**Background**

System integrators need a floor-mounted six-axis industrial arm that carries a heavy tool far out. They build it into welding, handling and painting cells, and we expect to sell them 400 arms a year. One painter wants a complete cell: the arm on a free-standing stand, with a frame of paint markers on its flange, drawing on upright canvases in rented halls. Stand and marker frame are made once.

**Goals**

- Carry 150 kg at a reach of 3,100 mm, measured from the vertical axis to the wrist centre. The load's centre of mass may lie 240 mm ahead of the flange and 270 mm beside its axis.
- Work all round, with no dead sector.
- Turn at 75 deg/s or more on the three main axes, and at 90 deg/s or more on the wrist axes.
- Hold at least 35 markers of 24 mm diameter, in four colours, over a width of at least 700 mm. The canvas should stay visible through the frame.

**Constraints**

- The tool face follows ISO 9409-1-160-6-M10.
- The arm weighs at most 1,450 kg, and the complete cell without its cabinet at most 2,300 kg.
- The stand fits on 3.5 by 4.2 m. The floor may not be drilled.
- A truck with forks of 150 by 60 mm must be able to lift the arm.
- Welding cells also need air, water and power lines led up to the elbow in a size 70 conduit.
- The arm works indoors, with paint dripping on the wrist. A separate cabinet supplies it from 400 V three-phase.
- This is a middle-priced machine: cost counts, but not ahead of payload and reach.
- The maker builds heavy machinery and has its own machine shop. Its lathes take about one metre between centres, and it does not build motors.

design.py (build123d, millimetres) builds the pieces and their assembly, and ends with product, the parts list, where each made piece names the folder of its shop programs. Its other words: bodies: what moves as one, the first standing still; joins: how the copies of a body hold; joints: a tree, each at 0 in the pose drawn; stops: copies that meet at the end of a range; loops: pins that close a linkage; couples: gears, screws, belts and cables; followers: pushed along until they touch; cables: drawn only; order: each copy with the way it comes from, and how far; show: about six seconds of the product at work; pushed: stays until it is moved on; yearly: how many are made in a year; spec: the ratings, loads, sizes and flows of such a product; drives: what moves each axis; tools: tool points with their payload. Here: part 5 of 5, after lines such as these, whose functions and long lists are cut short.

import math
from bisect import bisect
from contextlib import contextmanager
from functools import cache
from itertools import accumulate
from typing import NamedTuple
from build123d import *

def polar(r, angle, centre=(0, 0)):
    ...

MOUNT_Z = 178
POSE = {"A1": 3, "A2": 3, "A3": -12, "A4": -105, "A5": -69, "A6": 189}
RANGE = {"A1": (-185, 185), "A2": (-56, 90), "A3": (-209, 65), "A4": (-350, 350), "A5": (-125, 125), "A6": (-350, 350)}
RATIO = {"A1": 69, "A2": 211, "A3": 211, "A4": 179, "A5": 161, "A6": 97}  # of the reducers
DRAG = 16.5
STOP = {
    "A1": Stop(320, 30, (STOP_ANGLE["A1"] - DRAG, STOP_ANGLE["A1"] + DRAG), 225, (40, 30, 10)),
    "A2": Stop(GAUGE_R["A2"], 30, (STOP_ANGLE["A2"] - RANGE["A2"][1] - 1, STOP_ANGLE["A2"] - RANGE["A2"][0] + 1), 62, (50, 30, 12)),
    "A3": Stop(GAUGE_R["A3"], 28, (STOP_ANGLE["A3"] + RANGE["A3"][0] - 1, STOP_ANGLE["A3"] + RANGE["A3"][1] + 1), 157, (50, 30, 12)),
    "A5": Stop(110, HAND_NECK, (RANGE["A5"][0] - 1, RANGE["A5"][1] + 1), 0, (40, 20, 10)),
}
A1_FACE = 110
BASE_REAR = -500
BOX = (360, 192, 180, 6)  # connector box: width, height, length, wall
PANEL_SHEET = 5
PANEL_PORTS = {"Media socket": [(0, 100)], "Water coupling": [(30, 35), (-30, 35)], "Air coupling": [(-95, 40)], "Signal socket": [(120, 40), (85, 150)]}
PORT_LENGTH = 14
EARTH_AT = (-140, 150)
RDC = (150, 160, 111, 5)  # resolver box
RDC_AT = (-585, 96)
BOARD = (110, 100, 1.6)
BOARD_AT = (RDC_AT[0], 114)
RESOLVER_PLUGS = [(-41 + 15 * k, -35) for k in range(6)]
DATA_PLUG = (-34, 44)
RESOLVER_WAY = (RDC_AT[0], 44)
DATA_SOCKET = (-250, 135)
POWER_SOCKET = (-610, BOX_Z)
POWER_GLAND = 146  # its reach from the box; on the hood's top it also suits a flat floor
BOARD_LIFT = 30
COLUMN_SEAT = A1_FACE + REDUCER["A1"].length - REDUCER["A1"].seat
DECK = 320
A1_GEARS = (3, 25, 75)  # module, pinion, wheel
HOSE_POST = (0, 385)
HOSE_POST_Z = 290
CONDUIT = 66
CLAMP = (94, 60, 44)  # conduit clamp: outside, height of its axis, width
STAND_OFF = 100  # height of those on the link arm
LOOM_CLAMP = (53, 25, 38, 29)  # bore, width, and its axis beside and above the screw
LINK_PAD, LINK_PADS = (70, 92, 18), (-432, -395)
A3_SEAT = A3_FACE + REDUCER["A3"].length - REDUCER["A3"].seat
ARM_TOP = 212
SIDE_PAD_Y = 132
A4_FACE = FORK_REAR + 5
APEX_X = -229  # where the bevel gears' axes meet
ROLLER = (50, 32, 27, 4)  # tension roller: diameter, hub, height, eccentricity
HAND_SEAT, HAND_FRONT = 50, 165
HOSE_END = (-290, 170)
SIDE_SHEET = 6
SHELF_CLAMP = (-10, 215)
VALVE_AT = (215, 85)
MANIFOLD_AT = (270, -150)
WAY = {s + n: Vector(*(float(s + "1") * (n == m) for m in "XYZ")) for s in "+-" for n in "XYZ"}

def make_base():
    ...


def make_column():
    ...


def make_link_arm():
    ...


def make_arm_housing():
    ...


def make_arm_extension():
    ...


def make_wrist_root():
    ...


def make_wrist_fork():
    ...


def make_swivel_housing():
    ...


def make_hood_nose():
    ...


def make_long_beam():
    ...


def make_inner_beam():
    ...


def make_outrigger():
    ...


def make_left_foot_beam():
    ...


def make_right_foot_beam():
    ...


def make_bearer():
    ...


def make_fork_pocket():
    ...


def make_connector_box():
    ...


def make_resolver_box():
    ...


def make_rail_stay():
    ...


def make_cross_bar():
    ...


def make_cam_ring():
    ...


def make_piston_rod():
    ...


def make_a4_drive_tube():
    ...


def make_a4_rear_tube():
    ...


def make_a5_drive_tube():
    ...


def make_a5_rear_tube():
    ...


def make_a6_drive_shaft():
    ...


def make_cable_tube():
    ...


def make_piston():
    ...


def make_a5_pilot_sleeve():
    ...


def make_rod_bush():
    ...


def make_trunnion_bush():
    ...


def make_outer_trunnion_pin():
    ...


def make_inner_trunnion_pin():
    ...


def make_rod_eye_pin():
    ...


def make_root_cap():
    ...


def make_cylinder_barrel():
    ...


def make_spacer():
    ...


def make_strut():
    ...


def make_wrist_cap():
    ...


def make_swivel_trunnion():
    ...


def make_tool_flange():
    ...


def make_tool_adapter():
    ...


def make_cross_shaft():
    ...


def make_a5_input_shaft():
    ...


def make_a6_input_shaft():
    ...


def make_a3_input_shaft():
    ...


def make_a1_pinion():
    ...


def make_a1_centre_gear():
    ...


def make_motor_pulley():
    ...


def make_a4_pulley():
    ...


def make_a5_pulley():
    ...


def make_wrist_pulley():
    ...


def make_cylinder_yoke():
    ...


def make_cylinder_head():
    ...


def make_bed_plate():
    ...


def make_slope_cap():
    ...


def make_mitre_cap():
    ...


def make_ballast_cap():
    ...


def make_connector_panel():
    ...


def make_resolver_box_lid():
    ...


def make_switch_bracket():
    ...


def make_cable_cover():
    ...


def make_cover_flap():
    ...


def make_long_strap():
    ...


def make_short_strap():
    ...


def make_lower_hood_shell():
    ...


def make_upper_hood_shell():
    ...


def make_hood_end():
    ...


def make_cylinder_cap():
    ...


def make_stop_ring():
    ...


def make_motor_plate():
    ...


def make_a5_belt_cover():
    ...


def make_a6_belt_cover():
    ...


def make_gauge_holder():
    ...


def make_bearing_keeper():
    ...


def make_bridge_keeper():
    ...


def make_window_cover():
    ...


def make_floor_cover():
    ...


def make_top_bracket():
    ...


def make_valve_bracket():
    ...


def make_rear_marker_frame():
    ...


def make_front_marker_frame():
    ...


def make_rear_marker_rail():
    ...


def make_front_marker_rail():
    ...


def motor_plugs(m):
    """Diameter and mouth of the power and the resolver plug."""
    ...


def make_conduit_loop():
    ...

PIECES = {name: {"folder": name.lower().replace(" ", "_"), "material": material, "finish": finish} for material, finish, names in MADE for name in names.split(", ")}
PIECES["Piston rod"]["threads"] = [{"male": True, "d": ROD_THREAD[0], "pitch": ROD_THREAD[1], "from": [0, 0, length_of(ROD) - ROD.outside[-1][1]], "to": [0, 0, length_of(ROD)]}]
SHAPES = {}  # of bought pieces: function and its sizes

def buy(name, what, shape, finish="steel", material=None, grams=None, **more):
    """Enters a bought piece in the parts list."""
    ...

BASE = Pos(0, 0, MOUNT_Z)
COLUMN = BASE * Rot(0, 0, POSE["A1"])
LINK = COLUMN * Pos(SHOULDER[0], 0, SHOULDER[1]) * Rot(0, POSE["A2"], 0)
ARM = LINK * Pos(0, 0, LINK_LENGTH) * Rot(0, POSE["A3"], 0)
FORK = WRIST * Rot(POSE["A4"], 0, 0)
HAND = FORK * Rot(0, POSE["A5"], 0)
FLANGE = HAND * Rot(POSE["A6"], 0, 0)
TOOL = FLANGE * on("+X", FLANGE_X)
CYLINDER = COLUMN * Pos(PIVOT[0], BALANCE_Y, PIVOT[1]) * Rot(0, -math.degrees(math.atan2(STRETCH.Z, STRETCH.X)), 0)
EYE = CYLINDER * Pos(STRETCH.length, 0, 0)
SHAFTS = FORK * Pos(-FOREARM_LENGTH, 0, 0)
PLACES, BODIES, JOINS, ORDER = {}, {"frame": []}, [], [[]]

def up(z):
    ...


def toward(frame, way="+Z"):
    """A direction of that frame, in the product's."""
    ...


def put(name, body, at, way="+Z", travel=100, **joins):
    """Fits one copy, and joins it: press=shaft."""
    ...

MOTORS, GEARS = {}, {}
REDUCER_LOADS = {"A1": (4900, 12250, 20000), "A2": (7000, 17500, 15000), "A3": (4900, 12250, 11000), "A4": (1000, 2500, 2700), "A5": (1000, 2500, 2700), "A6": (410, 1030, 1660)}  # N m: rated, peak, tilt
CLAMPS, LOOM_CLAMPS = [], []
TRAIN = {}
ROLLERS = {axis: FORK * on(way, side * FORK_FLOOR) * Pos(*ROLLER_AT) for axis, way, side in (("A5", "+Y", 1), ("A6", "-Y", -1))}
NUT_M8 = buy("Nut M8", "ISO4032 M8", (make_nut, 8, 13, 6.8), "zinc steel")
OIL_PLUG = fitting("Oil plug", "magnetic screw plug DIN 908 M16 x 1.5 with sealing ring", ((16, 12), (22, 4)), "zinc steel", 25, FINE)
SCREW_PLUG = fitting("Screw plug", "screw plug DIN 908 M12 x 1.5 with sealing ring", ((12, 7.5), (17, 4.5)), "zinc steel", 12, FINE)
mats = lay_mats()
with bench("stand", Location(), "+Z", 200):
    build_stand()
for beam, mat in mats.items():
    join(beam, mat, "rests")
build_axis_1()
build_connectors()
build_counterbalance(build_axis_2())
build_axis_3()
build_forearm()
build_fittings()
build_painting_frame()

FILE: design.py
# ================================================================ Electrics
# The cabinet stands apart. Its two-channel stop circuit opens the line contactor and the brake supply, so that all six brakes close.
# Its safety-rated limits slow each axis to teaching speed before the buffers. On the stand the controller also holds A1 to 4,900 N m.
# Drive rail:    six servo drives on a 600 V link, 400 V out; A1 to A3 20 A (40 A peak) on 4 x 4 mm2, A4 to A6 7 A (14 A peak) on 4 x 1.5 mm2.
#                Floor cable, motor connector, then one power cable to each motor's large plug.
# Brake rail:    24 V, 6 A from the cabinet's brake output, on a shielded pair in each power cable.
# Resolver rail: 24 V, 0.4 A from the cabinet through the data plug to the resolver board (J1). The board excites and reads
#                the six resolvers and winding thermistors (J2 to J7), one shielded cable to each motor's small plug, and answers over RS-485.
# Range sensor:  24 V, 50 mA from the cabinet's safety input, through the motor connector.
# Earth:         from the motor connector a lead to the M8 stud on a bare spot of the connector panel, and a core in each power cable to its motor's case.

FRAMES = {"frame": BASE, "column": COLUMN, "link": LINK, "arm": ARM}
CABLES = []


def via(body, *stations):
    """Places and directions on one link."""
    return [(body, (FRAMES[body] * Pos(*at)).position, Vector(toward(FRAMES[body], way)).normalized()) for at, way in stations]


def through(number, clamps=CLAMPS, way="+X"):
    """Both mouths of a clamp."""
    body, at, reach = clamps[number]
    return [(body, (at * Pos(WAY[way] * x)).position, Vector(toward(at, way))) for x in (-reach, reach)]


def cable(d, finish, stations):
    CABLES.append({"d": d, "finish": finish, "through": [[body, list(at), list(way)] for body, at, way in stations]})


def strand(stations, place):
    """One cable of a loom: the loom's way, shifted by `place` in its section."""
    side, shifted = Vector(0, 1, 0), []
    for (body, at, way), before in zip(stations, [stations[0][2]] + [s[2] for s in stations]):
        side = (side - (before + way) * (side.dot(way) / (1 + before.dot(way)))).normalized()
        shifted.append((body, at + side * place[0] + way.cross(side) * place[1], way))
    return shifted


def fair_curve(frame, stations):
    """Straights and pairs of arcs through stations, in a link's own coordinates."""
    local = [((frame.inverse() * Pos(at)).position, (frame.inverse() * Pos(frame.position + way)).position.normalized()) for _, at, way in stations]
    edges = []
    for (a, p), (b, q) in zip(local, local[1:]):
        if p.get_angle(q) + p.get_angle(b - a) < 0.01:
            edges.append(Edge.make_line(a, b))
            continue
        chord, ahead = (b - a).length, (b - a).dot(p + q)
        handle = chord ** 2 / (ahead + math.sqrt(ahead ** 2 + 2 * (1 - p.dot(q)) * chord ** 2))
        middle = (a + b + (p - q) * handle) / 2
        edges += [Edge.make_tangent_arc(a, p, middle), Edge.make_tangent_arc(middle, middle - a - p * handle, b)]
    return Wire(edges)


def plug(name, body, signal):
    m = MOTORS[name]
    mouth = motor_plugs(m["size"])[signal][1]
    return [(body, (m["at"] * Pos(mouth)).position, Vector(toward(m["at"], "-Y" if mouth.Y > 0 else "+Y")))]


X, Y, Z = WAY["+X"], WAY["+Y"], WAY["+Z"]
# The loom: through the base's tunnel and the hollow A1 reducer, under the counterbalance, up inside the link arm, over the elbow
# From the tunnel's clamp it lies in a loose spiral on the floor cover, so that A1 twists 1.6 m of it: 115 degrees a metre
SPIRAL_R, SPIRAL_Z, SPIRAL_RISE = 150, 33, 66
SLACK = [((-205, 0, 47), (1, 0, -0.18)), *[((*polar(SPIRAL_R, a), SPIRAL_Z), (*polar(1, a + 90), 0)) for a in (200, 300, 40, 135)], ((-SPIRAL_RISE, 0, SPIRAL_Z), X), ((0, 0, SPIRAL_Z + SPIRAL_RISE), Z)]
SPIRAL = through(0, LOOM_CLAMPS) + via("frame", *SLACK)
LOOM = via("frame", ((-490, 0, 42), X)) + SPIRAL + via("column", ((0, 0, DECK), Z))
# It enters the link arm on the A2 axis: at every angle 570 of loom span 457, in bends of 110 or more
SHOULDER_BOW = through(1, LOOM_CLAMPS) + via("column", ((355, -360, 478), (0.35, -0.05, 1))) + through(2, LOOM_CLAMPS)
# It leaves the link arm on the A3 axis and crosses in front of the hub, the one place that the link arm never sweeps
ELBOW_BOW = (through(3, LOOM_CLAMPS, "-X")
             + via("arm", ((15, -315, -5), (0.7, -0.6, 0.5)), ((150, -360, 48), (1, 0, 0.3)), ((268, -255, 92), (0.1, 1, 0.2)), ((262, -150, 125), (-0.2, 1, 0.5)), ((232, -30, 178), (-0.15, 1, 0.2)))
             + through(4, LOOM_CLAMPS) + through(5, LOOM_CLAMPS))
UPPER_LOOM = LOOM + via("column", ((10, -65, 385), (0.2, -1, 0))) + SHOULDER_BOW + via("link", ((0, -290, 300), Z)) + ELBOW_BOW + via("arm", ((-125, 150, 135), (-0.7, -0.25, -1)))
BRANCH = {
    "A1": lambda s: via("column", ((22 - 8 * s, 12 - 12 * s, 450), (0.1, 0, 1))),
    "A2": lambda s: via("column", ((45, 80 + 20 * s, 425), (0.5, 1, 0.1)), ((125, 140 + 20 * s, 440), X), ((215, 147 + 40 * s, 540), (0.3, 0, 1))),
    "A3": lambda s: via("arm", ((-165, 200 + 30 * s, 40), -Z), ((-212, 208 + 40 * s, -70), -Z), ((-162, 208 + 40 * s, -118), X)),
    "A4": lambda s: via("arm", ((-195, 115, 55 - 14 * s), (-1, -0.2, -0.8)), ((-320, 95, 5 - 14 * s), -X)),
    "A6": lambda s: via("arm", ((-170, 125 + 12 * s, -20), (-0.5, 0, -1)), ((-320, 95, -165 - 14 * s), -X)),
    "A5": lambda s: via("arm", ((-150, 125 + 12 * s, -130), (-0.3, 0, -1)), ((-320, 95, -335 - 14 * s), -X)),
}
SIGNAL_WALL = -BOX[0] / 2
for k, name in enumerate(POSE):
    body, loom = ("column", LOOM) if k < 2 else ("arm", UPPER_LOOM)
    power, signal, hole = polar(14, 60 * k), polar(22, 60 * k + 30), polar(8, 60 * k + 120)
    start = via("frame", *(((POWER_SOCKET[0], y, POWER_SOCKET[1] + 16 * (k - 2.5)), -Y) for y in (BOX[0] / 2 + 26, 130)))
    cable(13 if k < 3 else 11, "black rubber", start + strand(loom, power) + BRANCH[name](0) + plug(name, body, 0))
    u, v = RESOLVER_PLUGS[k]
    bow = math.dist((BOARD_AT[0] + u, BOARD_AT[1] + v), (RESOLVER_WAY[0] + hole[0], RESOLVER_WAY[1] + hole[1])) / 2
    start = via("frame", ((BOARD_AT[0] + u, SIGNAL_WALL - BOARD_LIFT - BOARD[2], BOARD_AT[1] + v), -Y), ((RESOLVER_WAY[0] + (u + hole[0]) / 2, SIGNAL_WALL - 32 - bow, (BOARD_AT[1] + v + RESOLVER_WAY[1] + hole[1]) / 2), (hole[0] - u, 0, -44)),
                *(((RESOLVER_WAY[0] + hole[0], SIGNAL_WALL + y, RESOLVER_WAY[1] + hole[1]), Y) for y in (-32, 60)))
    cable(6, "black rubber", start + strand(loom, signal) + BRANCH[name](1) + plug(name, body, 1))
for bow in (SPIRAL, SHOULDER_BOW, ELBOW_BOW):  # a limp braided sleeve guards the loom wherever it moves
    cable(LOOM_CLAMP[0] - 1, "black rubber", bow)
DATA_WALL = RDC_AT[0] - RDC[0] / 2
cable(4, "grey plastic", via("frame", ((DATA_WALL + PORT_LENGTH, *DATA_SOCKET), X), ((BOARD_AT[0] + DATA_PLUG[0], SIGNAL_WALL - BOARD_LIFT - BOARD[2], BOARD_AT[1] + DATA_PLUG[1]), Y)))
cable(7, "black rubber", via("frame", ((-526, 48, 230), Y), ((-580, 190, 236), (-0.5, 1, 0)), ((POWER_SOCKET[0], 240, POWER_SOCKET[1] + 58), -Z)))
cable(6, "#8fb030 plastic", via("frame", ((BASE_REAR - BOX[2] + 11, *EARTH_AT), X), ((-640, 40, 150), Y), ((POWER_SOCKET[0], 130, POWER_SOCKET[1]), Y), ((POWER_SOCKET[0], BOX[0] / 2 + 26, POWER_SOCKET[1]), Y)))
# One lanyard keeps the caps of both field bus sockets
CAP_X = BASE_REAR - BOX[2] - PANEL_SHEET - 54
cable(4, "black rubber", via("frame", *(((CAP_X, *at), way) for at, way in zip(PANEL_PORTS["Signal socket"], ((-1, 0, 1), (1, 0, 1))))))
# The floor cables leave toward the cabinet
cable(28, "black rubber", via("frame", ((POWER_SOCKET[0], BOX[0] / 2 + POWER_GLAND, POWER_SOCKET[1]), Y), ((-740, 496, -9), (-0.77, 0, -0.64)), ((-1150, 496, 14 - MOUNT_Z), -X), ((-1540, 496, 14 - MOUNT_Z), -X)))
cable(12, "grey plastic", via("frame", ((DATA_WALL - 34, DATA_SOCKET[0], DATA_SOCKET[1] - 80), -Z), ((-950, -180, 6 - MOUNT_Z), (-1, 0.4, 0)), ((-1540, 300, 6 - MOUNT_Z), (-1, 0.5, 0))))

# The dress pack: round the column, a bow under A2, up the link arm and over the elbow.
# Painting needs no air or water: its ports are capped, and the idle lines from them into the conduit are left out
HOSE_Z = HOSE_POST_Z + CLAMP[1]
cable(CONDUIT, "black rubber", via("column", ((-412, 130, HOSE_Z), Y), ((-412, 178, HOSE_Z), Y), ((-205, HOSE_POST[1], HOSE_Z), X)) + through(0)
      + via("column", ((260, 370, HOSE_Z), (1, -0.25, 0)), ((440, 130, HOSE_Z), (0.1, -1, 0)), ((450, -190, 335), (-0.1, -1, 0)), ((385, -435, 410), (-0.4, -0.75, 0.6)), ((325, LINK_PADS[0] - STAND_OFF, 640), Z)) + through(1)
      + via("link", ((-20, -525, 580), Z)) + through(2) + via("link", ((0, -520, 1290), (0.2, 0.1, 1)))
      + via("arm", ((80, -330, 275), (0.45, 1, 0.4))) + through(5))
LOOP = fair_curve(ARM, through(6) + via("arm", ((-270, 270, -250), (-1, 0.25, 0.25)), ((-480, 270, 30), (-0.1, -0.3, 1))) + through(4) + through(3)
                  + via("arm", ((475, 200, 10), (0, 0.15, -1)), ((60, 185, -405), (-1, -0.12, 0)), ((*HOSE_END, -40), Z), ((*HOSE_END, ARM_TOP + 135), Z)))
put(buy("Conduit loop", "dress pack conduit NW 70, polyurethane, with six protector rings", (make_conduit_loop,), "black rubber", "TPU"), "arm", ARM, "threaded")
# Air and water lines from the conduits' ends to the valves
VALVE_Y = SIDE_PAD_Y + SIDE_SHEET
cable(14, "#c0282c plastic", via("arm", ((228, -15, 288), (0.6, 0.8, 0)), ((390, 80, 190), (0.5, 0.4, -1)), ((360, 190, 20), (-0.8, 0.2, -1)), ((MANIFOLD_AT[0], VALVE_Y + 66, MANIFOLD_AT[1] + 40), -Z)))
cable(14, "#2c7a5a plastic", via("arm", ((240, -24, 272), (0.6, 0.8, 0)), ((420, 60, 170), (0.5, 0.5, -1)), ((385, 160, 5), (-1, 0.2, -1)), ((MANIFOLD_AT[0], VALVE_Y + 32, MANIFOLD_AT[1] + 40), -Z)))
cable(14, "#2f7fb5 plastic", via("arm", ((34, SHELF_CLAMP[1], -265), X), ((190, 205, -268), X), ((MANIFOLD_AT[0], VALVE_Y + 66, MANIFOLD_AT[1] - 40), Z)))
cable(8, "#c0282c plastic", via("arm", ((34, SHELF_CLAMP[1], -245), X), ((150, 190, -140), (0.1, 0, 1)), ((VALVE_AT[0] - 51, VALVE_Y + 36, VALVE_AT[1] - 62), Z)))
cable(8, "#d8cfc0 plastic", via("arm", ((34, SHELF_CLAMP[1] + 12, -243), X), ((140, 205, -140), (0.1, 0, 1)), ((VALVE_AT[0] - 17, VALVE_Y + 36, VALVE_AT[1] - 62), Z)))
cable(8, "#c0282c plastic", via("arm", ((VALVE_AT[0] + 17, VALVE_Y + 36, VALVE_AT[1] - 62), -Z), ((VALVE_AT[0] + 7, VALVE_Y + 36, VALVE_AT[1] - 115), -Z), ((VALVE_AT[0] + 61, VALVE_Y + 36, VALVE_AT[1] - 115), Z), ((VALVE_AT[0] + 51, VALVE_Y + 36, VALVE_AT[1] - 62), Z)))
cable(14, "black rubber", via("arm", ((208, -2, 276), (0.6, 0.8, 0)), ((240, 100, 320), (0.05, 1, 0.4)), ((220, 235, 325), (0, 1, -0.6)), ((208, 268, 230), (0, -0.5, -1)), ((VALVE_AT[0] - 17, VALVE_Y + 36, VALVE_AT[1] + 48), (0, -0.3, -1))))

cable(14, "#2f7fb5 plastic", via("arm", ((222, -12, 270), (0.6, 0.8, 0)), ((270, 100, 330), (0.1, 1, 0.5)), ((250, 240, 340), (0, 1, -0.6)), ((240, 265, 230), (0, -0.5, -1)), ((VALVE_AT[0] + 17, VALVE_Y + 36, VALVE_AT[1] + 48), (0, -0.3, -1))))


# ================================================================ Motion

def hinge(name, parent, body, at, way="+Z", **more):
    return {"name": name, "type": "hinge", "on": parent, "moves": body, "at": list(at.position), "axis": toward(at, way), **more}


def axis(name, parent, body, at, way):
    return hinge(name, parent, body, at, way, range=[end - POSE[name] for end in RANGE[name]])


def wheel(body, parent, at, way="+Z"):
    return hinge(body, parent, body, at, way)


def geared(name, follower, sign):
    return {"follows": follower, "drive": name, "ratio": sign * RATIO[name], "between": [GEARS[name]["input"], GEARS[name]["carrier"]], "unit": True}


APEX = FORK * Pos(APEX_X, 0, 0)
# A1 to A3 and A5 have buffers behind the controller's limits
JOINTS = [
    axis("A1", "frame", "column", COLUMN * up(A1_FACE), "+Z"),
    axis("A2", "column", "link", LINK, "+Y"),
    axis("A3", "link", "arm", ARM * Pos(0, A3_SEAT, 0), "+Y"),
    axis("A4", "arm", "fork", FORK * Pos(A4_FACE, 0, 0), "+X"),
    axis("A5", "fork", "hand", HAND, "+Y"),
    axis("A6", "hand", "flange", FLANGE * Pos(HAND_FRONT, 0, 0), "+X"),
    hinge("A1 stop", "column", "stop ring", COLUMN * up(STOP["A1"].level), range=[-DRAG, DRAG]),
    wheel("A1 input", "column", COLUMN * up(COLUMN_SEAT)),
    wheel("A1 rotor", "column", MOTORS["A1"]["at"], "-Z"),
    wheel("A2 rotor", "column", MOTORS["A2"]["at"], "-Z"),
    wheel("A3 rotor", "arm", MOTORS["A3"]["at"], "-Z"),
    wheel("A4 shaft", "arm", SHAFTS, "+X"),
    wheel("A4 rotor", "arm", MOTORS["A4"]["at"]),
    wheel("A5 input", "hand", FORK * Pos(0, HAND_SEAT, 0), "+Y"),
    wheel("A5 cross", "fork", APEX, "+Y"),
    wheel("A5 shaft", "fork", APEX, "+X"),
    wheel("A5 rotor", "arm", MOTORS["A5"]["at"]),
    wheel("A6 input", "hand", HAND, "+X"),
    wheel("A6 idler", "hand", HAND, "+Y"),
    wheel("A6 cross", "fork", APEX, "+Y"),
    wheel("A6 shaft", "fork", APEX, "+X"),
    *[wheel(name + " roller", "fork", at * up(ROLLER[2] / 2)) for name, at in ROLLERS.items()],
    hinge("cylinder swing", "column", "cylinder", CYLINDER, "+Y"),
    {"name": "stroke", "type": "slide", "on": "cylinder", "moves": "piston", "at": list(CYLINDER.position), "axis": toward(CYLINDER, "+X"), "range": [-4, 278]},
]
# Each wrist train is stated for its own axis. A4 also turns the trains of A5 and A6, A5 that of A6, and the controller cancels this
COUPLES = [
    geared("A1", "A1 input", -1),
    {"follows": "A1 rotor", "drive": "A1 input", "ratio": -A1_GEARS[2] / A1_GEARS[1], "between": ["A1 pinion-1", "A1 centre gear-1"]},
    geared("A2", "A2 rotor", 1),
    geared("A3", "A3 rotor", -1),
    geared("A4", "A4 shaft", 1),
    {"follows": "A4 rotor", "drive": "A4 shaft", "between": [TRAIN["A4 motor pulley"], "A4 pulley-1"], "belt": TRAIN["A4 belt"]},
    geared("A5", "A5 input", -1),
    {"follows": "A5 cross", "drive": "A5 input", "between": [TRAIN["A5 cross pulley"], TRAIN["A5 input pulley"]], "belt": TRAIN["A5 wrist belt"]},
    {"follows": "A5 shaft", "drive": "A5 cross", "ratio": 1, "between": [TRAIN["A5 pinion"], TRAIN["A5 cross gear"]]},
    {"follows": "A5 rotor", "drive": "A5 shaft", "between": [TRAIN["A5 motor pulley"], "A5 pulley-1"], "belt": TRAIN["A5 belt"]},
    geared("A6", "A6 input", 1),
    {"follows": "A6 idler", "drive": "A6 input", "ratio": 1, "between": [TRAIN["A6 idler gear"], TRAIN["A6 input gear"]]},
    {"follows": "A6 cross", "drive": "A6 idler", "between": [TRAIN["A6 cross pulley"], TRAIN["A6 idler pulley"]], "belt": TRAIN["A6 wrist belt"]},
    {"follows": "A6 shaft", "drive": "A6 cross", "ratio": -1, "between": [TRAIN["A6 pinion"], TRAIN["A6 cross gear"]]},
    *[{"follows": name + " roller", "drive": name + " cross", "between": [TRAIN[name + " roller"], TRAIN[name + " cross pulley"]], "belt": TRAIN[name + " wrist belt"]} for name in ROLLERS],
]
# A drive gives the lesser of its reducer's rating and motor torque x ratio x 0.85, or x 0.8 through the wrist's stages; a motor's peak is twice its torque.
# A1 to A3 hold the rated torque to two thirds of their speed, and 3,700 N m at full speed.
# The payload at its rated offset, 240 out and 270 across, asks 800 N m of A4 and A5, and 400 N m of A6.
# With the payload at rest the counterbalance leaves A2 at most 4,500 of its 11,000 N m; it is listed as a free slide
TORQUE_IN = {"A1": 32 * 0.85 * A1_GEARS[2] / A1_GEARS[1], "A2": 32 * 0.85, "A3": 32 * 0.85, "A4": 11 * 0.8, "A5": 11 * 0.8, "A6": 11 * 0.8}
SPEED = {"A1": 86, "A2": 84, "A3": 84, "A4": 100, "A5": 110, "A6": 184}
RATING = {name: {word: min(int(times * torque * RATIO[name]), most) for word, times, most in zip(("rated", "peak"), (1, 2), REDUCER_LOADS[name])} for name, torque in TORQUE_IN.items()}
DRIVES = [{"joint": name, "by": [MOTORS[name]["case"], MOTORS[name]["rotor"]], **RATING[name], "speed": speed, "brake": True, **({"with": "A4"} if name in ("A5", "A6") else {})} for name, speed in SPEED.items()]
SHOW = [
    {"move": {"A1": 60, "A2": -36, "A3": 37, "A4": 10, "A5": 40}, "seconds": 1.5},
    {"move": {"A6": -360}, "seconds": 2},
    {"move": {"A1": 88, "A2": -26, "A3": 42, "A4": 95, "A5": 62}, "seconds": 1},
    {"move": {"A6": -180}, "seconds": 1},
    {"move": {name: 0 for name in POSE}, "seconds": 1.5},
]


def bought(name):
    shape, *sizes = SHAPES[name]
    return [at * shape(*sizes) for at in PLACES[name]]


if __name__ == "__main__":
    assembly = Compound(children=[
        *bought("Mat 3090"),  # Mat 3090
        *bought("Mat 1130"),  # Mat 1130
        *[at * make_inner_beam() for at in PLACES["Inner beam"]],  # Inner beam
        *[at * make_bearer() for at in PLACES["Bearer"]],  # Bearer
        *[at * make_long_beam() for at in PLACES["Long beam"]],  # Long beam
        *[at * make_slope_cap() for at in PLACES["Slope cap"]],  # Slope cap
        *[at * make_outrigger() for at in PLACES["Outrigger"]],  # Outrigger
        *[at * make_left_foot_beam() for at in PLACES["Left foot beam"]],  # Left foot beam
        *[at * make_mitre_cap() for at in PLACES["Mitre cap"]],  # Mitre cap
        *[at * make_right_foot_beam() for at in PLACES["Right foot beam"]],  # Right foot beam
        *[at * make_bed_plate() for at in PLACES["Bed plate"]],  # Bed plate
        *bought("Base dowel"),  # Base dowel
        *bought("Base diamond pin"),  # Base diamond pin
        *bought("Ballast disc"),  # Ballast disc
        *bought("Ballast hub"),  # Ballast hub
        *[at * make_ballast_cap() for at in PLACES["Ballast cap"]],  # Ballast cap
        *[at * make_base() for at in PLACES["Base"]],  # Base
        *bought("Shaft seal 80x100"),  # Shaft seal 80x100
        *bought("Loom clamp"),  # Loom clamp
        *bought("Button screw M8x12"),  # Button screw M8x12
        *bought("Drain pipe"),  # Drain pipe
        *[at * make_column() for at in PLACES["Column"]],  # Column
        *[at * make_cable_tube() for at in PLACES["Cable tube"]],  # Cable tube
        *bought("Buffer 40"),  # Buffer 40
        *[at * make_stop_ring() for at in PLACES["Stop ring"]],  # Stop ring
        *bought("Taper plug"),  # Taper plug
        *[at * make_cam_ring() for at in PLACES["Cam ring"]],  # Cam ring
        *bought("Cap screw M8x70"),  # Cap screw M8x70
        *bought("Sensor target"),  # Sensor target
        *bought("A1 reducer case"),  # A1 reducer case
        *bought("A1 reducer carrier"),  # A1 reducer carrier
        *bought("A1 reducer input"),  # A1 reducer input
        *bought("A1 main bearing"),  # A1 main bearing
        *bought("A1 lip seal"),  # A1 lip seal
        *[at * make_a1_centre_gear() for at in PLACES["A1 centre gear"]],  # A1 centre gear
        *bought("Cap screw M16x60"),  # Cap screw M16x60
        *bought("Cap screw M16x50"),  # Cap screw M16x50
        *[at * make_floor_cover() for at in PLACES["Floor cover"]],  # Floor cover
        *bought("Button screw M4x10"),  # Button screw M4x10
        *bought("Anchor washer"),  # Anchor washer
        *bought("Anchor bolt"),  # Anchor bolt
        *bought("O ring 174x3"),  # O ring 174x3
        *bought("Main motor case"),  # Main motor case
        *bought("Main motor rotor"),  # Main motor rotor
        *bought("Main motor bearing"),  # Main motor bearing
        *bought("Main motor stator"),  # Main motor stator
        *bought("Main motor brake"),  # Main motor brake
        *bought("Main motor resolver"),  # Main motor resolver
        *bought("Main motor seal"),  # Main motor seal
        *[at * make_a1_pinion() for at in PLACES["A1 pinion"]],  # A1 pinion
        *bought("Set screw M5"),  # Set screw M5
        *bought("Cap screw M12x35"),  # Cap screw M12x35
        *[at * make_connector_box() for at in PLACES["Connector box"]],  # Connector box
        *[at * make_connector_panel() for at in PLACES["Connector panel"]],  # Connector panel
        *bought("Button screw M8x16"),  # Button screw M8x16
        *bought("Nut M8"),  # Nut M8
        *bought("Button screw M6x12"),  # Button screw M6x12
        *bought("Spare housing"),  # Spare housing
        *bought("Cap screw M3x8"),  # Cap screw M3x8
        *bought("Media socket"),  # Media socket
        *bought("Lock nut"),  # Lock nut
        *bought("Water coupling"),  # Water coupling
        *bought("Air coupling"),  # Air coupling
        *bought("Signal socket"),  # Signal socket
        *bought("Cap screw M8x200"),  # Cap screw M8x200
        *bought("Grommet"),  # Grommet
        *bought("Motor connector"),  # Motor connector
        *bought("Cap screw M4x12"),  # Cap screw M4x12
        *bought("Standoff"),  # Standoff
        *bought("Resolver board"),  # Resolver board
        *[at * make_resolver_box() for at in PLACES["Resolver box"]],  # Resolver box
        *bought("Data plug"),  # Data plug
        *[at * make_resolver_box_lid() for at in PLACES["Resolver box lid"]],  # Resolver box lid
        *bought("Cap screw M5x120"),  # Cap screw M5x120
        *[at * make_switch_bracket() for at in PLACES["Switch bracket"]],  # Switch bracket
        *bought("Range sensor"),  # Range sensor
        *bought("A2 reducer case"),  # A2 reducer case
        *bought("A2 reducer carrier"),  # A2 reducer carrier
        *bought("A2 reducer input"),  # A2 reducer input
        *bought("A2 main bearing"),  # A2 main bearing
        *bought("A2 lip seal"),  # A2 lip seal
        *bought("Cap screw M12x45"),  # Cap screw M12x45
        *bought("Buffer 50"),  # Buffer 50
        *[at * make_link_arm() for at in PLACES["Link arm"]],  # Link arm
        *bought("Blanking plug"),  # Blanking plug
        *bought("Cap screw M12x30"),  # Cap screw M12x30
        *[at * make_cylinder_head() for at in PLACES["Cylinder head"]],  # Cylinder head
        *bought("Rod seal"),  # Rod seal
        *bought("Rod wiper"),  # Rod wiper
        *[at * make_rod_bush() for at in PLACES["Rod bush"]],  # Rod bush
        *[at * make_strut() for at in PLACES["Strut"]],  # Strut
        *[at * make_piston_rod() for at in PLACES["Piston rod"]],  # Piston rod
        *bought("O ring 35x3"),  # O ring 35x3
        *[at * make_piston() for at in PLACES["Piston"]],  # Piston
        *bought("Cap screw M20x45"),  # Cap screw M20x45
        *bought("Guide ring"),  # Guide ring
        *bought("Piston seal"),  # Piston seal
        *[at * make_cylinder_barrel() for at in PLACES["Cylinder barrel"]],  # Cylinder barrel
        *bought("O ring 91x3"),  # O ring 91x3
        *[at * make_cylinder_yoke() for at in PLACES["Cylinder yoke"]],  # Cylinder yoke
        *bought("Cap screw M16x180"),  # Cap screw M16x180
        *bought("Accumulator"),  # Accumulator
        *bought("Pressure gauge"),  # Pressure gauge
        *bought("Fill valve"),  # Fill valve
        *bought("Screw plug"),  # Screw plug
        *[at * make_cylinder_cap() for at in PLACES["Cylinder cap"]],  # Cylinder cap
        *bought("Breather"),  # Breather
        *[at * make_spacer() for at in PLACES["Spacer"]],  # Spacer
        *bought("Cap screw M8x20"),  # Cap screw M8x20
        *bought("Cap screw M4x16"),  # Cap screw M4x16
        *[at * make_hood_nose() for at in PLACES["Hood nose"]],  # Hood nose
        *bought("Button screw M8x20"),  # Button screw M8x20
        *bought("Rod eye"),  # Rod eye
        *bought("Rod eye ball"),  # Rod eye ball
        *[at * make_lower_hood_shell() for at in PLACES["Lower hood shell"]],  # Lower hood shell
        *[at * make_upper_hood_shell() for at in PLACES["Upper hood shell"]],  # Upper hood shell
        *[at * make_hood_end() for at in PLACES["Hood end"]],  # Hood end
        *bought("Hood strap"),  # Hood strap
        *[at * make_trunnion_bush() for at in PLACES["Trunnion bush"]],  # Trunnion bush
        *[at * make_outer_trunnion_pin() for at in PLACES["Outer trunnion pin"]],  # Outer trunnion pin
        *[at * make_inner_trunnion_pin() for at in PLACES["Inner trunnion pin"]],  # Inner trunnion pin
        *[at * make_rod_eye_pin() for at in PLACES["Rod eye pin"]],  # Rod eye pin
        *bought("Set screw M10"),  # Set screw M10
        *bought("Grease nipple"),  # Grease nipple
        *[at * make_arm_housing() for at in PLACES["Arm housing"]],  # Arm housing
        *bought("Shaft seal 55x72"),  # Shaft seal 55x72
        *bought("A3 reducer case"),  # A3 reducer case
        *bought("A3 reducer carrier"),  # A3 reducer carrier
        *bought("A3 reducer input"),  # A3 reducer input
        *bought("A3 main bearing"),  # A3 main bearing
        *bought("A3 lip seal"),  # A3 lip seal
        *bought("Cap screw M10x50"),  # Cap screw M10x50
        *bought("A3 coupling"),  # A3 coupling
        *[at * make_a3_input_shaft() for at in PLACES["A3 input shaft"]],  # A3 input shaft
        *bought("Key 32 for 32"),  # Key 32 for 32
        *bought("Cap screw M12x40"),  # Cap screw M12x40
        *[at * make_wrist_root() for at in PLACES["Wrist root"]],  # Wrist root
        *bought("A4 reducer case"),  # A4 reducer case
        *bought("A4 reducer carrier"),  # A4 reducer carrier
        *bought("A4 reducer input"),  # A4 reducer input
        *bought("A4 main bearing"),  # A4 main bearing
        *bought("A4 lip seal"),  # A4 lip seal
        *bought("A4 rear seal"),  # A4 rear seal
        *bought("A4 input seal"),  # A4 input seal
        *bought("Cap screw M8x30"),  # Cap screw M8x30
        *[at * make_root_cap() for at in PLACES["Root cap"]],  # Root cap
        *[at * make_arm_extension() for at in PLACES["Arm extension"]],  # Arm extension
        *bought("Cap screw M10x80"),  # Cap screw M10x80
        *[at * make_a5_drive_tube() for at in PLACES["A5 drive tube"]],  # A5 drive tube
        *bought("Needle bearing HK1516"),  # Needle bearing HK1516
        *[at * make_a5_rear_tube() for at in PLACES["A5 rear tube"]],  # A5 rear tube
        *bought("Bearing 6206 inner ring"),  # Bearing 6206 inner ring
        *bought("Bearing 6206 outer ring"),  # Bearing 6206 outer ring
        *bought("Shim 30"),  # Shim 30
        *bought("Key 16 for 30"),  # Key 16 for 30
        *[at * make_a6_drive_shaft() for at in PLACES["A6 drive shaft"]],  # A6 drive shaft
        *bought("Shaft seal 15x21"),  # Shaft seal 15x21
        *bought("A5 mitre pinion"),  # A5 mitre pinion
        *bought("Shaft seal 40x80"),  # Shaft seal 40x80
        *bought("Bearing 6002 inner ring"),  # Bearing 6002 inner ring
        *bought("Bearing 6002 outer ring"),  # Bearing 6002 outer ring
        *bought("Shim 15"),  # Shim 15
        *bought("Key 20 for 15"),  # Key 20 for 15
        *bought("A6 mitre pinion"),  # A6 mitre pinion
        *[at * make_wrist_fork() for at in PLACES["Wrist fork"]],  # Wrist fork
        *bought("Wrist buffer 40"),  # Wrist buffer 40
        *[at * make_cross_shaft() for at in PLACES["Cross shaft"]],  # Cross shaft
        *bought("Bearing 6005 inner ring"),  # Bearing 6005 inner ring
        *bought("Bearing 6005 outer ring"),  # Bearing 6005 outer ring
        *bought("Bearing 6205 inner ring"),  # Bearing 6205 inner ring
        *bought("Bearing 6205 outer ring"),  # Bearing 6205 outer ring
        *bought("Shaft seal 25x47"),  # Shaft seal 25x47
        *bought("Key 25 for 25"),  # Key 25 for 25
        *[at * make_bearing_keeper() for at in PLACES["Bearing keeper"]],  # Bearing keeper
        *bought("A5 mitre wheel"),  # A5 mitre wheel
        *bought("Small mitre gear"),  # Small mitre gear
        *[at * make_swivel_housing() for at in PLACES["Swivel housing"]],  # Swivel housing
        *[at * make_a6_input_shaft() for at in PLACES["A6 input shaft"]],  # A6 input shaft
        *bought("A6 reducer case"),  # A6 reducer case
        *bought("A6 reducer carrier"),  # A6 reducer carrier
        *bought("A6 reducer input"),  # A6 reducer input
        *bought("A6 main bearing"),  # A6 main bearing
        *bought("A6 lip seal"),  # A6 lip seal
        *bought("Cap screw M6x25"),  # Cap screw M6x25
        *[at * make_tool_flange() for at in PLACES["Tool flange"]],  # Tool flange
        *bought("Cap screw M8x25"),  # Cap screw M8x25
        *bought("Tool dowel"),  # Tool dowel
        *bought("A5 reducer case"),  # A5 reducer case
        *bought("A5 reducer carrier"),  # A5 reducer carrier
        *bought("A5 reducer input"),  # A5 reducer input
        *bought("A5 main bearing"),  # A5 main bearing
        *bought("A5 lip seal"),  # A5 lip seal
        *[at * make_a5_input_shaft() for at in PLACES["A5 input shaft"]],  # A5 input shaft
        *[at * make_a5_pilot_sleeve() for at in PLACES["A5 pilot sleeve"]],  # A5 pilot sleeve
        *bought("Shaft seal 30x52"),  # Shaft seal 30x52
        *bought("Bearing 61818 inner ring"),  # Bearing 61818 inner ring
        *bought("Bearing 61818 outer ring"),  # Bearing 61818 outer ring
        *[at * make_swivel_trunnion() for at in PLACES["Swivel trunnion"]],  # Swivel trunnion
        *bought("Cap screw M10x20"),  # Cap screw M10x20
        *bought("Cap screw M6x20"),  # Cap screw M6x20
        *[at * make_wrist_pulley() for at in PLACES["Wrist pulley"]],  # Wrist pulley
        *bought("Pulley flange"),  # Pulley flange
        *bought("Wrist belt"),  # Wrist belt
        *bought("Roller hub"),  # Roller hub
        *bought("Tension roller"),  # Tension roller
        *[at * make_a5_belt_cover() for at in PLACES["A5 belt cover"]],  # A5 belt cover
        *[at * make_a6_belt_cover() for at in PLACES["A6 belt cover"]],  # A6 belt cover
        *[at * make_wrist_cap() for at in PLACES["Wrist cap"]],  # Wrist cap
        *bought("Button screw M6x16"),  # Button screw M6x16
        *[at * make_gauge_holder() for at in PLACES["Gauge holder"]],  # Gauge holder
        *bought("Gauge plug"),  # Gauge plug
        *bought("Oil plug"),  # Oil plug
        *bought("Cap screw M10x70"),  # Cap screw M10x70
        *[at * make_a4_drive_tube() for at in PLACES["A4 drive tube"]],  # A4 drive tube
        *bought("Needle bearing HK3016"),  # Needle bearing HK3016
        *[at * make_a4_rear_tube() for at in PLACES["A4 rear tube"]],  # A4 rear tube
        *bought("Key 22 for 45"),  # Key 22 for 45
        *bought("Bearing 6009 inner ring"),  # Bearing 6009 inner ring
        *bought("Bearing 6009 outer ring"),  # Bearing 6009 outer ring
        *[at * make_bridge_keeper() for at in PLACES["Bridge keeper"]],  # Bridge keeper
        *[at * make_a4_pulley() for at in PLACES["A4 pulley"]],  # A4 pulley
        *bought("Motor belt"),  # Motor belt
        *bought("Key 22 for 30"),  # Key 22 for 30
        *[at * make_a5_pulley() for at in PLACES["A5 pulley"]],  # A5 pulley
        *bought("Plate dowel"),  # Plate dowel
        *bought("Plate diamond pin"),  # Plate diamond pin
        *[at * make_motor_plate() for at in PLACES["Motor plate"]],  # Motor plate
        *bought("Wrist motor case"),  # Wrist motor case
        *bought("Wrist motor rotor"),  # Wrist motor rotor
        *bought("Wrist motor bearing"),  # Wrist motor bearing
        *bought("Wrist motor stator"),  # Wrist motor stator
        *bought("Wrist motor brake"),  # Wrist motor brake
        *bought("Wrist motor resolver"),  # Wrist motor resolver
        *[at * make_motor_pulley() for at in PLACES["Motor pulley"]],  # Motor pulley
        *bought("Eccentric"),  # Eccentric
        *bought("Cap screw M6x30"),  # Cap screw M6x30
        *bought("Motor washer"),  # Motor washer
        *bought("Cap screw M8x35"),  # Cap screw M8x35
        *bought("O ring 124x3"),  # O ring 124x3
        *bought("A6 coupling"),  # A6 coupling
        *bought("Cap screw M10x30"),  # Cap screw M10x30
        *[at * make_window_cover() for at in PLACES["Window cover"]],  # Window cover
        *bought("Conduit clamp"),  # Conduit clamp
        *[at * make_fork_pocket() for at in PLACES["Fork pocket"]],  # Fork pocket
        *[at * make_long_strap() for at in PLACES["Long strap"]],  # Long strap
        *[at * make_short_strap() for at in PLACES["Short strap"]],  # Short strap
        *[at * make_cable_cover() for at in PLACES["Cable cover"]],  # Cable cover
        *[at * make_cover_flap() for at in PLACES["Cover flap"]],  # Cover flap
        *bought("Stand-off clamp"),  # Stand-off clamp
        *bought("Button screw M8x35"),  # Button screw M8x35
        *[at * make_top_bracket() for at in PLACES["Top bracket"]],  # Top bracket
        *bought("Cap screw M10x25"),  # Cap screw M10x25
        *bought("Cap screw M8x16"),  # Cap screw M8x16
        *bought("Conduit end"),  # Conduit end
        *bought("Gland nut"),  # Gland nut
        *[at * make_valve_bracket() for at in PLACES["Valve bracket"]],  # Valve bracket
        *bought("Valve terminal"),  # Valve terminal
        *bought("Button screw M6x20"),  # Button screw M6x20
        *bought("Water manifold"),  # Water manifold
        *[at * make_tool_adapter() for at in PLACES["Tool adapter"]],  # Tool adapter
        *[at * make_rear_marker_frame() for at in PLACES["Rear marker frame"]],  # Rear marker frame
        *[at * make_cross_bar() for at in PLACES["Cross bar"]],  # Cross bar
        *bought("Washer M8"),  # Washer M8
        *bought("Button screw M8x30"),  # Button screw M8x30
        *[at * make_rail_stay() for at in PLACES["Rail stay"]],  # Rail stay
        *[at * make_rear_marker_rail() for at in PLACES["Rear marker rail"]],  # Rear marker rail
        *bought("Button screw M8x45"),  # Button screw M8x45
        *bought("Black marker"),  # Black marker
        *bought("Red marker"),  # Red marker
        *bought("Blue marker"),  # Blue marker
        *bought("Yellow marker"),  # Yellow marker
        *[at * make_front_marker_frame() for at in PLACES["Front marker frame"]],  # Front marker frame
        *[at * make_front_marker_rail() for at in PLACES["Front marker rail"]],  # Front marker rail
        *bought("Conduit loop"),  # Conduit loop
    ])

product = {
    "name": "Six-axis industrial arm with a painting frame",
    "yearly": 400,  # of the arm; stand and painting frame are its owner's one-offs
    "pieces": PIECES,
    "bodies": BODIES,
    "joins": JOINS,
    "joints": JOINTS,
    "loops": [{"between": ["piston", "link"], "at": list(EYE.position), "axis": toward(EYE, "+Y")}],
    "couples": COUPLES,
    "followers": [{"joint": "A1 stop", "between": ["Stop ring-1", "Base-1"], "pushed": True}],
    "stops": [{"joint": "A1 stop", "at": end, "between": ["Stop ring-1", f"Buffer 40-{k}"]} for k, end in enumerate((-DRAG, DRAG), 1)],
    "drives": DRIVES,
    "tools": [{"on": "Tool flange-1", "at": list(TOOL.position), "payload_kg": 150}],
    "cables": CABLES,
    "order": ORDER[0],
    "show": SHOW,
    "spec": {
        "grams": 2053000,  # 1,285 kg of robot, and an estimated 768 kg of stand, mats, ballast and painting frame
        "loads": [{"in": "Cylinder barrel-1", "bar": 133}],
        "mates": [["Tool flange-1", "PCD 160"]],
    },
}
